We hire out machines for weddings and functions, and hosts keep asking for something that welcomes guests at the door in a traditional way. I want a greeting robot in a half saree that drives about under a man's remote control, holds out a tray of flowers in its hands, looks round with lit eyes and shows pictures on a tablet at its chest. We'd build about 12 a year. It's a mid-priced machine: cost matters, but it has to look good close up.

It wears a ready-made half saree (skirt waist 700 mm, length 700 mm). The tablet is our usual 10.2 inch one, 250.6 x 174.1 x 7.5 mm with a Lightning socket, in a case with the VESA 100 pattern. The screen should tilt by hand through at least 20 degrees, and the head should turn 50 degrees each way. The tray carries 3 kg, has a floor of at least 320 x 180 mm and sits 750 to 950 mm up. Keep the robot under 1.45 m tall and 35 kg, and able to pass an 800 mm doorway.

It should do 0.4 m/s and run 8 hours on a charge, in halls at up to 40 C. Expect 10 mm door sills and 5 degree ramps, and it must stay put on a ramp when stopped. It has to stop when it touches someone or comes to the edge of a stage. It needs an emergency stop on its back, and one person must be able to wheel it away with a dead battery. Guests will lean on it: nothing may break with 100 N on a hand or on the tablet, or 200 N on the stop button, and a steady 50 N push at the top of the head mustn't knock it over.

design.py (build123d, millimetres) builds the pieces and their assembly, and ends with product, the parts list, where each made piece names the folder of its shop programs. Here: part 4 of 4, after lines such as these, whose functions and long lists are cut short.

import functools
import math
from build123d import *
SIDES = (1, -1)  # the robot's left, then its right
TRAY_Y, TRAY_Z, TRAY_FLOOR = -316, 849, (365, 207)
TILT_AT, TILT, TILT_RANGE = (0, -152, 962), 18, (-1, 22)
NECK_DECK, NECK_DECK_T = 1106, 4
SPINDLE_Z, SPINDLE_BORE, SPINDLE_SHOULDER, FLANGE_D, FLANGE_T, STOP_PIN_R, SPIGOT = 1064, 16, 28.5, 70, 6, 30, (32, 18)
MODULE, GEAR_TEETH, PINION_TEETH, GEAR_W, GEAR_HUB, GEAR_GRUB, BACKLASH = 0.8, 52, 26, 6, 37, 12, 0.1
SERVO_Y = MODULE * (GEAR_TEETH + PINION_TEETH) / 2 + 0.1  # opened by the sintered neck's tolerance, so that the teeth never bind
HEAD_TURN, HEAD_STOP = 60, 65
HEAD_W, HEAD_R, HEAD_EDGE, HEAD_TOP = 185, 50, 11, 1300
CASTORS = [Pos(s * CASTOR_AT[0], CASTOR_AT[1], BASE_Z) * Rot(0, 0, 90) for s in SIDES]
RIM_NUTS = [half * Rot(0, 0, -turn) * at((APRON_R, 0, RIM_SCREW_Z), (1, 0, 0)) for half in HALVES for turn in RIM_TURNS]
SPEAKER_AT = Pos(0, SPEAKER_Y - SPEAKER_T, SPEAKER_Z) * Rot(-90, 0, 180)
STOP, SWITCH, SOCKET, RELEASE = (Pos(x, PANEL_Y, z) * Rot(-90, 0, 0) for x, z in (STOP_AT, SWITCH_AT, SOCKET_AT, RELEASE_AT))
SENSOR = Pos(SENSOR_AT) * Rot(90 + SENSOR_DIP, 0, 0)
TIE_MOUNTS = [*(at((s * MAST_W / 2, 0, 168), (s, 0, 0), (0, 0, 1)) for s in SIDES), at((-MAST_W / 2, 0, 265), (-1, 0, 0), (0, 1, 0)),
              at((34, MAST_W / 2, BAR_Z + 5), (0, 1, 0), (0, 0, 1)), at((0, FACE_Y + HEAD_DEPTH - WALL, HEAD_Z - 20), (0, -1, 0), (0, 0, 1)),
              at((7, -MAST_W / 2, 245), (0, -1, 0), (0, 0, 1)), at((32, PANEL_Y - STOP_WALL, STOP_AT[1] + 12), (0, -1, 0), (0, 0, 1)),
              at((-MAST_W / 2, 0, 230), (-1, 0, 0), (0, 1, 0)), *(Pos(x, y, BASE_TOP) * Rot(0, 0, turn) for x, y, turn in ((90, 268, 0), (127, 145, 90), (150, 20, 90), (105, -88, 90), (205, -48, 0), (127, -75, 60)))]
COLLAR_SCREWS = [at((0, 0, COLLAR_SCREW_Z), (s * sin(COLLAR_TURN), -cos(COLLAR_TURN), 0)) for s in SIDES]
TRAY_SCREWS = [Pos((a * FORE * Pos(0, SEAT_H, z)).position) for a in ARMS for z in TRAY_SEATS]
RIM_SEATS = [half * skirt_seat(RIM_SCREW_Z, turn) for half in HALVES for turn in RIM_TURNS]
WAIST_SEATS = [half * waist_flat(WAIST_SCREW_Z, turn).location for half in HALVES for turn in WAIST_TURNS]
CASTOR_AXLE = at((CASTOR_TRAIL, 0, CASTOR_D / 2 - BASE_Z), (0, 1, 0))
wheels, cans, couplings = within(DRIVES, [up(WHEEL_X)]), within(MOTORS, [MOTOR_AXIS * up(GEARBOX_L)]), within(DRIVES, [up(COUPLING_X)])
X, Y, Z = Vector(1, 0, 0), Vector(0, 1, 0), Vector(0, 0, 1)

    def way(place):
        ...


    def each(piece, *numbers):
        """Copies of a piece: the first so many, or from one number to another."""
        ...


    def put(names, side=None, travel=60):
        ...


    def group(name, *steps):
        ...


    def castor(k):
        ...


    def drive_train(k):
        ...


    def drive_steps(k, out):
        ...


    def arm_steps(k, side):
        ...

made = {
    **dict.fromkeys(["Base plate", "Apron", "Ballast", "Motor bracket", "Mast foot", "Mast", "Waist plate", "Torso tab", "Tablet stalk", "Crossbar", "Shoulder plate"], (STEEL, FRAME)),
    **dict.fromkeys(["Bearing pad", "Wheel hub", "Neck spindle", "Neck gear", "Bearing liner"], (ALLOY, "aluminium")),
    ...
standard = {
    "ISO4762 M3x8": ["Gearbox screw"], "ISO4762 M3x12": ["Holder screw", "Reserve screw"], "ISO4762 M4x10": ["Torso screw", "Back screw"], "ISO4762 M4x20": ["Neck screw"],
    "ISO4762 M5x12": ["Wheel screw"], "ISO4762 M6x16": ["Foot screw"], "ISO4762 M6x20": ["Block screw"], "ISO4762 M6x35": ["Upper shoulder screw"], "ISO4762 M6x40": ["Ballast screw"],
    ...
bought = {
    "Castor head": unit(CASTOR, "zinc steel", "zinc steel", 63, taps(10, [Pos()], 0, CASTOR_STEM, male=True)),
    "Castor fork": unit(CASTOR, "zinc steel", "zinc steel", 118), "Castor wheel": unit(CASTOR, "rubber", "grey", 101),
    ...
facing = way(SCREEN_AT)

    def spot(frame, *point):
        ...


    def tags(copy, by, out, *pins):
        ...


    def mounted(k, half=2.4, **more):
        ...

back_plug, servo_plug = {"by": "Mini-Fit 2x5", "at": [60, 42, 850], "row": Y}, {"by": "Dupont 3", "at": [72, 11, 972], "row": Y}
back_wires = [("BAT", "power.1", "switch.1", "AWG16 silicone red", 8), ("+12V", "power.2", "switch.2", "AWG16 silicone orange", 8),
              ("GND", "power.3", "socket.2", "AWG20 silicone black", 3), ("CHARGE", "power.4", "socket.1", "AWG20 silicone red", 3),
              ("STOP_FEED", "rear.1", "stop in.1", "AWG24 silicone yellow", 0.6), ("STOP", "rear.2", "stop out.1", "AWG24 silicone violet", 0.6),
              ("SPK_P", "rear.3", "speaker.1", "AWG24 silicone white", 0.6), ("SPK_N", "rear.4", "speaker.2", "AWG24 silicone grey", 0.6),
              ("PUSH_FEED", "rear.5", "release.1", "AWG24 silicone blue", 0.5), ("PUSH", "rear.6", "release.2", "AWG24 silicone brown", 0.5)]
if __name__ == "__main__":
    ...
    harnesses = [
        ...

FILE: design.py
        {"name": "Back loom", "after": "Tie mount-7",  # soldered and screwed on the bench; one plug frees the cover
         "ends": {"plug": {**back_plug, "out": Z, "mates": "Mast loom.back"},
                  "switch": tags("Main switch-1", "spade 6.3", -Y, *(spot(SWITCH, 0, s * 3.5, -18) for s in SIDES)),
                  "socket": tags("Charge socket-1", "solder", -Y, *(spot(SOCKET, 0, s * 3.5, -18.5) for s in SIDES)),
                  **{name: tags("Stop button contacts-1", "ferrule", X * s, spot(STOP, s * 19, 0, -39)) for name, s in (("stop in", 1), ("stop out", -1))},
                  "release": tags("Brake release body-1", "solder", -Y, *(spot(RELEASE, s * 4, 0, -33) for s in SIDES)),
                  "speaker": tags("Speaker-1", "solder", -Z, *(spot(SPEAKER_AT, s * 3, -33, -21.25) for s in SIDES))},
         "holds": {"cover": mounted(7, 3.6)},
         "runs": [{"via": ["plug", 115, "cover"], "cover": "braid"}, ["cover", 105, "switch"], ["cover", 80, "socket"], ["cover", 42, "stop in"],
                  ["cover", 100, [0, 58, 843], "stop out"], ["cover", 80, "speaker"], ["cover", 125, "release"]],
         "wires": [[net, f"plug.{k}", end, wire, amps] for k, (net, _, end, wire, amps) in enumerate(back_wires, 1)]},
    ]

    nuts_above = each("Block nut", 8) + each("Mount nut", 4)
    nuts_below = each("Foot nut", 4) + each("Cradle nut", 4) + each("Guard nut", 4) + each("Ballast nut", 2)
    product = {
        "name": "Saree-dressed greeting robot",
        "yearly": 12,
        "pieces": {**{name: {"folder": name.lower().replace(" ", "_"), "material": material, "finish": finish} for name, (material, finish) in made.items()},
                   **{name: {"bought": size} for size, names in standard.items() for name in names}, **bought},

        "bodies": {
            "frame": ["Base plate-1"], "left wheel": drive_train(1), "right wheel": drive_train(2),
            "left fork": ["Castor fork-1"], "left castor": ["Castor wheel-1"], "right fork": ["Castor fork-2"], "right castor": ["Castor wheel-2"],
            "head": ["Neck spindle-1", "Neck stop pin-1", "Neck gear-1", "Gear set screw-1", *each("Neck bearing inner ring", 2), "Head housing-1", *each("Collar screw", 2), "Head front-1",
                     *each("Head insert", 4), *each("Crown screw", 2), *each("Cheek screw", 2), "Eye carrier-1", "Face window-1", "Eye board-1", *each("Eye matrix", 2), *each("Eye LED", 2), *each("Eye screw", 4), "Tie mount-5"],
            "pinion": ["Servo output-1", "Servo pinion-1", "Pinion screw-1"],
            "tablet": ["Tablet case-1", "Left tablet bracket-1", "Right tablet bracket-1", *each("Case nut", 4), *each("Case screw", 4), *each("Foam pad", 2), "Tablet-1", "Tablet screen-1",
                       "Tablet plug-1", "Tablet bezel-1", *each("Bezel insert", 4), *each("Bezel screw", 4), *each("Disc spring", 2), "Tilt screw-1", "Tilt nut-1"],
            "stop head": ["Stop button head-1"], "rocker": ["Main switch rocker-1"], "release button": ["Brake release button-1"],
        },
        "joins": [
            *[[name, "Mast-1", "weld"] for name in ("Mast foot-1", "Waist plate-1", "Tablet stalk-1", "Crossbar-1", *each("Torso tab", 4))],  # MIG, in a jig
            ["Apron-1", "Base plate-1", "weld"],  # MIG from below, in stitches between the rim nuts
            *[[name, "Tray-1", "weld"] for name in (*each("Tray rib", 4), "Tray rim-1")],  # TIG, full length, as is the rim's butt; ground and polished
            *[[name, "Apron-1", "press"] for name in each("Rim nut", len(RIM_NUTS))], ["Bumper-1", "Apron-1", "glue"],  # by its own acrylic foam tape
            *[[name, "Crossbar-1", "weld"] for name in each("Shoulder plate", 2)],
            *[[f"{piece}-{k}", f"{side} upper core-1", how] for k, side in ((1, "Left"), (2, "Right")) for piece, how in (("Forearm core", "weld"), ("Shoulder block", "glue"))],  # TIG; epoxy
            ["Bearing liner-1", "Neck-1", "glue"],  # epoxy
            *[[f"Shoulder spacer-{k}", f"Shoulder plate-{k}", "glue"] for k in (1, 2)],  # epoxy; the spacer then pilots the arm
            ["Neck bearing outer ring-1", "Bearing liner-1", "press"], ["Neck bearing inner ring-2", "Neck spindle-1", "press"], ["Neck stop pin-1", "Neck spindle-1", "press"],
            *[[name, "Base plate-1", "press"] for name in nuts_above + nuts_below],
            # The knurled inserts are melted in
            *[[name, host, "press"] for piece, host in (("Torso insert", "Torso front-1"), ("Bezel insert", "Tablet bezel-1"), ("Head insert", "Head front-1")) for name in each(piece, 4)],
            *[[name, f"{side} tablet bracket-1", "press"] for side, k in (("Left", 1), ("Right", 3)) for name in each("Case nut", k, k + 1)],
            *[[nut, host, "press"] for nut, host in zip(each("Tab nut", 4) + each("Waist nut", 6), each("Torso tab", 4) + ["Waist plate-1"] * 6)],
            # The rivet nuts are set with a pulling tool
            *[[name, "Crossbar-1", "crimp"] for name in each("Neck rivet nut", 4)],
            *[[nut, host, "crimp"] for nut, host in zip(each("Arm rivet nut", 10), ["Left upper core-1", *["Forearm core-1"] * 4, "Right upper core-1", *["Forearm core-2"] * 4])],
            ["Tilt stop pin-1", "Tablet stalk-1", "press"], ["Main switch-1", "Torso back-1", "snap"], ["Stop button contacts-1", "Stop button body-1", "snap"],
            ["Tablet plug-1", "Tablet-1", "press"],  # plugged by hand, and shut in by the bezel
            *[[name, "Tablet case-1", "glue"] for name in each("Foam pad", 2)],
            *[[name, host, "glue"] for name, host in zip(each("Tie mount", len(TIE_MOUNTS)), (*["Mast-1"] * 3, "Crossbar-1", "Head housing-1", "Mast-1", "Torso back-1", "Mast-1", *["Base plate-1"] * 6))],
            ["Eye carrier-1", "Head front-1", "glue"], ["Face window-1", "Eye carrier-1", "glue"],
            *[[name, "Eye board-1", "solder"] for name in each("Eye matrix", 2)],
            *[[f"Eye LED-{k}", f"Eye matrix-{k}", "glue"] for k in (1, 2)],  # one potted part as sold
            ["Battery strap-1", "Battery-1", "tie"],  # drawn tight by its cam buckle
            ["Hand tie-1", "Left hand-1", "tie"], ["Hand tie-1", "Right hand-1", "tie"],
            ["Necklace-1", "Torso front-1", "rests"], ["Necklace-1", "Torso back-1", "rests"],
            *[["Saree skirt-1", name, "rests"] for name in each("Skirt shell", 2)],
            *[["Blouse front-1", name, "sew"] for name in each("Blouse side", 2)], ["Pallu tail-1", "Pallu-1", "sew"], ["Hip drape-1", "Saree skirt-1", "sew"],
            ["Drape tuck-1", "Saree skirt-1", "sew"],
            ["Pallu-1", "Blouse front-1", "sew"], ["Waist band-1", "Pallu-1", "sew"], ["Waist band-1", "Hip drape-1", "sew"],  # pinned, so that the costume comes off
            *[[name, "Tray-1", "rests"] for name in each("Orange rose", 21) + each("Red rose", 11)],
        ],
        "joints": [
            *[{"name": name, "type": "hinge", "on": "frame", "moves": name, "at": place.position, "axis": X} for name, place in zip(("left wheel", "right wheel"), wheels)],
            *[joint for side, place in zip(("left", "right"), CASTORS) for joint in (
                {"name": f"{side} swivel", "type": "hinge", "on": "frame", "moves": f"{side} fork", "at": place.position, "axis": Z},
                {"name": f"{side} castor", "type": "hinge", "on": f"{side} fork", "moves": f"{side} castor", "at": (place * CASTOR_AXLE).position, "axis": X})],
            {"name": "head turn", "type": "hinge", "on": "frame", "moves": "head", "at": [0, 0, NECK_DECK], "axis": Z, "range": [-HEAD_TURN, HEAD_TURN]},  # the controller's range, inside the stop pin's
            {"name": "servo", "type": "hinge", "on": "frame", "moves": "pinion", "at": [0, SERVO_Y, SPINDLE_Z], "axis": Z},
            # The disc springs press the washers, which hold 2.2 N m against 0.6 from weight and a finger
            {"name": "tablet tilt", "type": "hinge", "on": "frame", "moves": "tablet", "at": TILT_AT, "axis": -X, "range": TILT_RANGE, "holds_by": ["Friction washer-1", "Left tablet bracket-1"]},
            {"name": "stop button", "type": "slide", "on": "frame", "moves": "stop head", "at": STOP.position, "axis": -Y, "range": [0, 5], "holds_by": ["Stop button body-1", "Stop button head-1"]},
            {"name": "brake release", "type": "slide", "on": "frame", "moves": "release button", "at": RELEASE.position, "axis": -Y, "range": [0, 2.5]},
            {"name": "main switch", "type": "hinge", "on": "frame", "moves": "rocker", "at": SWITCH.position, "axis": -X, "range": [0, 20], "holds_by": ["Main switch-1", "Main switch rocker-1"]},
        ],
        "stops": [{"joint": "tablet tilt", "at": end, "between": ["Left tablet bracket-1", "Tilt stop pin-1"]} for end in TILT_RANGE],
        "couples": [{"follows": "servo", "drive": "head turn", "ratio": -GEAR_TEETH / PINION_TEETH, "between": ["Servo pinion-1", "Neck gear-1"]}],
        "drives": [
            *[{"joint": name, "by": [f"Gearbox-{k}", f"Gearbox shaft-{k}"], "rated": 3.4, "peak": 4.9, "speed": 312, "brake": True} for k, name in ((1, "left wheel"), (2, "right wheel"))],  # peak: at the drivers' 3 A limit
            {"joint": "head turn", "by": ["Neck servo-1", "Servo output-1"], "rated": 1, "peak": 2.8, "speed": 60},  # on 5 V the servo stalls at 1.5 N m
        ],
        "rolls": {"along": -Y, "wheels": [["left wheel", "Tyre-1"], ["right wheel", "Tyre-2"], ["left castor", "Castor wheel-1"], ["right castor", "Castor wheel-2"]]},
        "tools": [{"on": "Tray-1", "at": [0, TRAY_Y, TRAY_Z], "payload_kg": 3}],
        "carries": [{"on": ["Tray-1"], "newtons": 30}],
        "harnesses": harnesses,
        # Medium threadlocker goes only on the screws of the all-metal running gear, cradle, ballast, deck and mast foot, and cures before a cover is fitted.
        # None goes on a screw that passes through plastic or a board, since it cracks them; the skirt shells' screws lock by their nylon patch.
        "order": [
            put("Base plate-1"), put("Apron-1", Z, 100), put(nuts_above, Z), put(nuts_below, -Z, 100), *[put(f"Rim nut-{k}", -way(seat), 20) for k, seat in enumerate(RIM_NUTS, 1)],
            put(each("Base grommet", 3), -Z, 100),
            *drive_steps(1, X), *drive_steps(2, -X),  # with the plate on its back
            *[step for k in (1, 2) for step in (put(castor(k), -Z, 130), put(f"Castor nut-{k}", Z))],
            *[step for k in (1, 2, 3) for step in (group(f"floor sensor {k}", put(f"Floor sensor-{k}"), put(f"Floor sensor nut-{2 * k - 1}", Z)),
                                                  put(f"@floor sensor {k}", -Z, 130), put(f"Floor sensor nut-{2 * k}", Z))],
            {"put": ["Bumper-1"], "in_place": "wound"},
            put(each("Wheel guard", 2), Z, 80), put(each("Guard screw", 4), Z, 80),
            group("waist", put("Waist plate-1"), *[put(f"Waist nut-{k}", -way(seat), 20) for k, seat in enumerate(WAIST_SEATS, 1)]),
            *[group(f"tab {k}", put(f"Torso tab-{k}"), put(f"Tab nut-{k}", -Y)) for k in range(1, 5)],
            group("mast", put("Mast-1"), put("@waist", Z, 320), put("Mast foot-1", -Z), *[put(f"@tab {k}", Y) for k in range(1, 5)], put("Tablet stalk-1", -Y), put("Crossbar-1", Z),
                  put("Shoulder plate-1", X), put("Shoulder plate-2", -X), put(each("Neck rivet nut", 4), Z)),
            put("@mast", Z, 100), put(each("Foot screw", 4), Z), put("Waist grommet-1", Z, 30),
            put("Tie mount-1", X), put([*each("Tie mount", 2, 3), "Tie mount-8"], -X), put("Tie mount-4", Y), put("Tie mount-6", -Y), put(each("Tie mount", 9, 14), Z),
            put("Battery cradle-1", Z), put(each("Cradle screw", 4), Z), put("Battery-1", Z, 100), {"put": ["Battery strap-1"], "in_place": "threaded"},
            put("Reserve battery-1", Z), put(each("Reserve screw", 2), Z), put(each("Reserve nut", 2), -Z, 20),
            put("Ballast-1", Z), put(each("Ballast screw", 2), Z),
            put(each("Deck pillar", 4), Z), put(each("Pillar screw", 4), -Z, 100),
            group("deck", put("Deck-1"), put([*each("Board standoff", 4), "Fuse holder-1"], Z), put(each("Standoff screw", 4), -Z), put(each("Holder screw", 2), Z), put(each("Holder nut", 2), -Z),
                  put("Main board-1", Z), put(each("Board screw", 4), Z)),
            put("@deck", Z), put(each("Deck screw", 4), Z), put(each("Terminal screw", 2), Z),
            group("spindle", put("Neck spindle-1"), put("Neck stop pin-1", Z), put(["Neck bearing outer ring-2", "Neck bearing inner ring-2"], -Z)),
            group("servo", put(["Neck servo-1", "Servo output-1"]), put("Servo pinion-1", Z), put("Pinion screw-1", Z)),
            group("neck", put("Neck-1"), put("Bearing liner-1", Z), put(["Neck bearing outer ring-1", "Neck bearing inner ring-1"], -Z), put("@spindle", Z),
                  put("Neck gear-1", -Z), put("Gear set screw-1", Y), put("@servo", -Z), put(each("Servo screw", 2), -Z)),
            put("@neck", Z), put(each("Neck screw", 4), Z, 140),
            group("chest", put("Torso front-1"), put(each("Torso insert", 4), Y), put("Sensor nut-1", way(SENSOR)), put("Obstacle sensor-1", -way(SENSOR), 110), put("Sensor nut-2", -way(SENSOR), 110)),
            {"put": ["@chest"], "path": [Y * -170, Z * 400]}, put(each("Torso screw", 4), Y),
            *arm_steps(1, "Left"), *arm_steps(2, "Right"),
            group("back", put("Torso back-1"), put("Speaker-1", -Y, 100), put(each("Speaker screw", 4), -Y, 100), put(["Stop button body-1", "Stop button head-1"], Y),
                  put("Stop button nut-1", -Y, 100), put("Stop button contacts-1", -Y, 100), put(["Main switch-1", "Main switch rocker-1"], Y), put("Charge socket-1", Y), put("Charge socket nut-1", -Y, 100),
                  put(["Brake release body-1", "Brake release button-1"], Y), put("Brake release nut-1", -Y, 100), put("Tie mount-7", -Y, 100)),
            group("case", put("Tablet case-1"), put(each("Foam pad", 2), facing)),
            *[group(f"{side} ear", put(f"{side} tablet bracket-1"), put(each("Case nut", k, k + 1), -facing)) for side, k in (("Left", 1), ("Right", 3))],
            group("tablet", put(["Tablet-1", "Tablet screen-1"]), put("Tablet plug-1", -X)),
            group("bezel", put("Tablet bezel-1"), put(each("Bezel insert", 4), -facing)),
            group("pivot", put("Tilt screw-1"), put("Disc spring-1", -X), put("@Left ear", -X, 90), put("Friction washer-1", -X)),  # the screw pilots each part
            put("@pivot", X), put("Friction washer-2", -X, 30), put("@Right ear", -X), put("Disc spring-2", -X, 30), put("Tilt nut-1", -X, 25),
            put("Tilt stop pin-1", X), put("@case", facing), put(each("Case screw", 4), facing),
            put("@tablet", facing), put("@bezel", facing), put(each("Bezel screw", 4), -facing, 25),
            put("Head housing-1", Z), *[put(f"Collar screw-{k}", way(seat)) for k, seat in enumerate(COLLAR_SCREWS, 1)], put("Tie mount-5", -Y, 130),
            group("eyes", put("Eye board-1"), *[put([f"Eye matrix-{k}", f"Eye LED-{k}"], -Y) for k in (1, 2)]),
            group("face", put("Head front-1"), put(each("Head insert", 2), Y), put("Head insert-3", X), put("Head insert-4", -X), put("Eye carrier-1", -Y), put("Face window-1", -Y),
                  put("@eyes", Y), put(each("Eye screw", 4), Y)),
            put("@face", -Y), put(each("Crown screw", 2), Y, 130), put("Cheek screw-1", X), put("Cheek screw-2", -X),
            put("@back", Y, 130), put(each("Back screw", 4), Y, 120),
            put("Skirt shell-1", -Y, 320), put("Skirt shell-2", Y, 320),
            # Tightened to 1 N m at the rim and 0.5 at the waist, the washers press the ABS with 7 MPa, a sixth of its strength
            *[put(f"Rim screw-{k + 1}", way(seat)) for k, seat in enumerate(RIM_SEATS)],
            *[put(f"Waist screw-{k + 1}", way(seat)) for k, seat in enumerate(WAIST_SEATS)],
            # Each garment is wrapped on and closed at its laps or slits; its hook tape, hooks and pins are part of it
            *[{"put": [cloth], "in_place": "tied"} for cloth in (*each("Blouse side", 2), "Blouse front-1", "Saree skirt-1", "Hip drape-1", "Drape tuck-1", "Pallu-1", "Pallu tail-1", "Waist band-1", "Necklace-1", "Hand tie-1")],
            group("tray", put("Tray-1"), put(each("Tray rib", 4), -Z), put("Tray rim-1", Z)),
            put("@tray", -Y, 280), put(each("Tray screw", 4), Z, 30), {"put": each("Orange rose", 21) + each("Red rose", 11), "path": [Z * 40, Y * -250]},
        ],
        "show": [
            {"light": True, "seconds": 0.4}, {"move": {"roll": 700}, "seconds": 2},
            {"move": {"head turn": 50}, "seconds": 1}, {"move": {"head turn": -50, "tablet tilt": 20}, "seconds": 1.8}, {"move": {"head turn": 0, "tablet tilt": 0}, "seconds": 1},
        ],
        "spec": {"size": [None, None, HEAD_TOP], "grams": 33000,
                 "volts": 12.8, "watts": 35, "run_hours": 8, "mates": [["Tablet case-1", "VESA 100"]],
                 "loads": [{"on": "Left hand-1", "newtons": 100, "way": -Z, "at": TRAY_SCREWS[1].position}, {"joint": "tablet tilt", "newtons": 100},  # a guest leans on them
                           {"on": "Stop button body-1", "newtons": 200, "way": -Y, "at": STOP.position}]},
    }
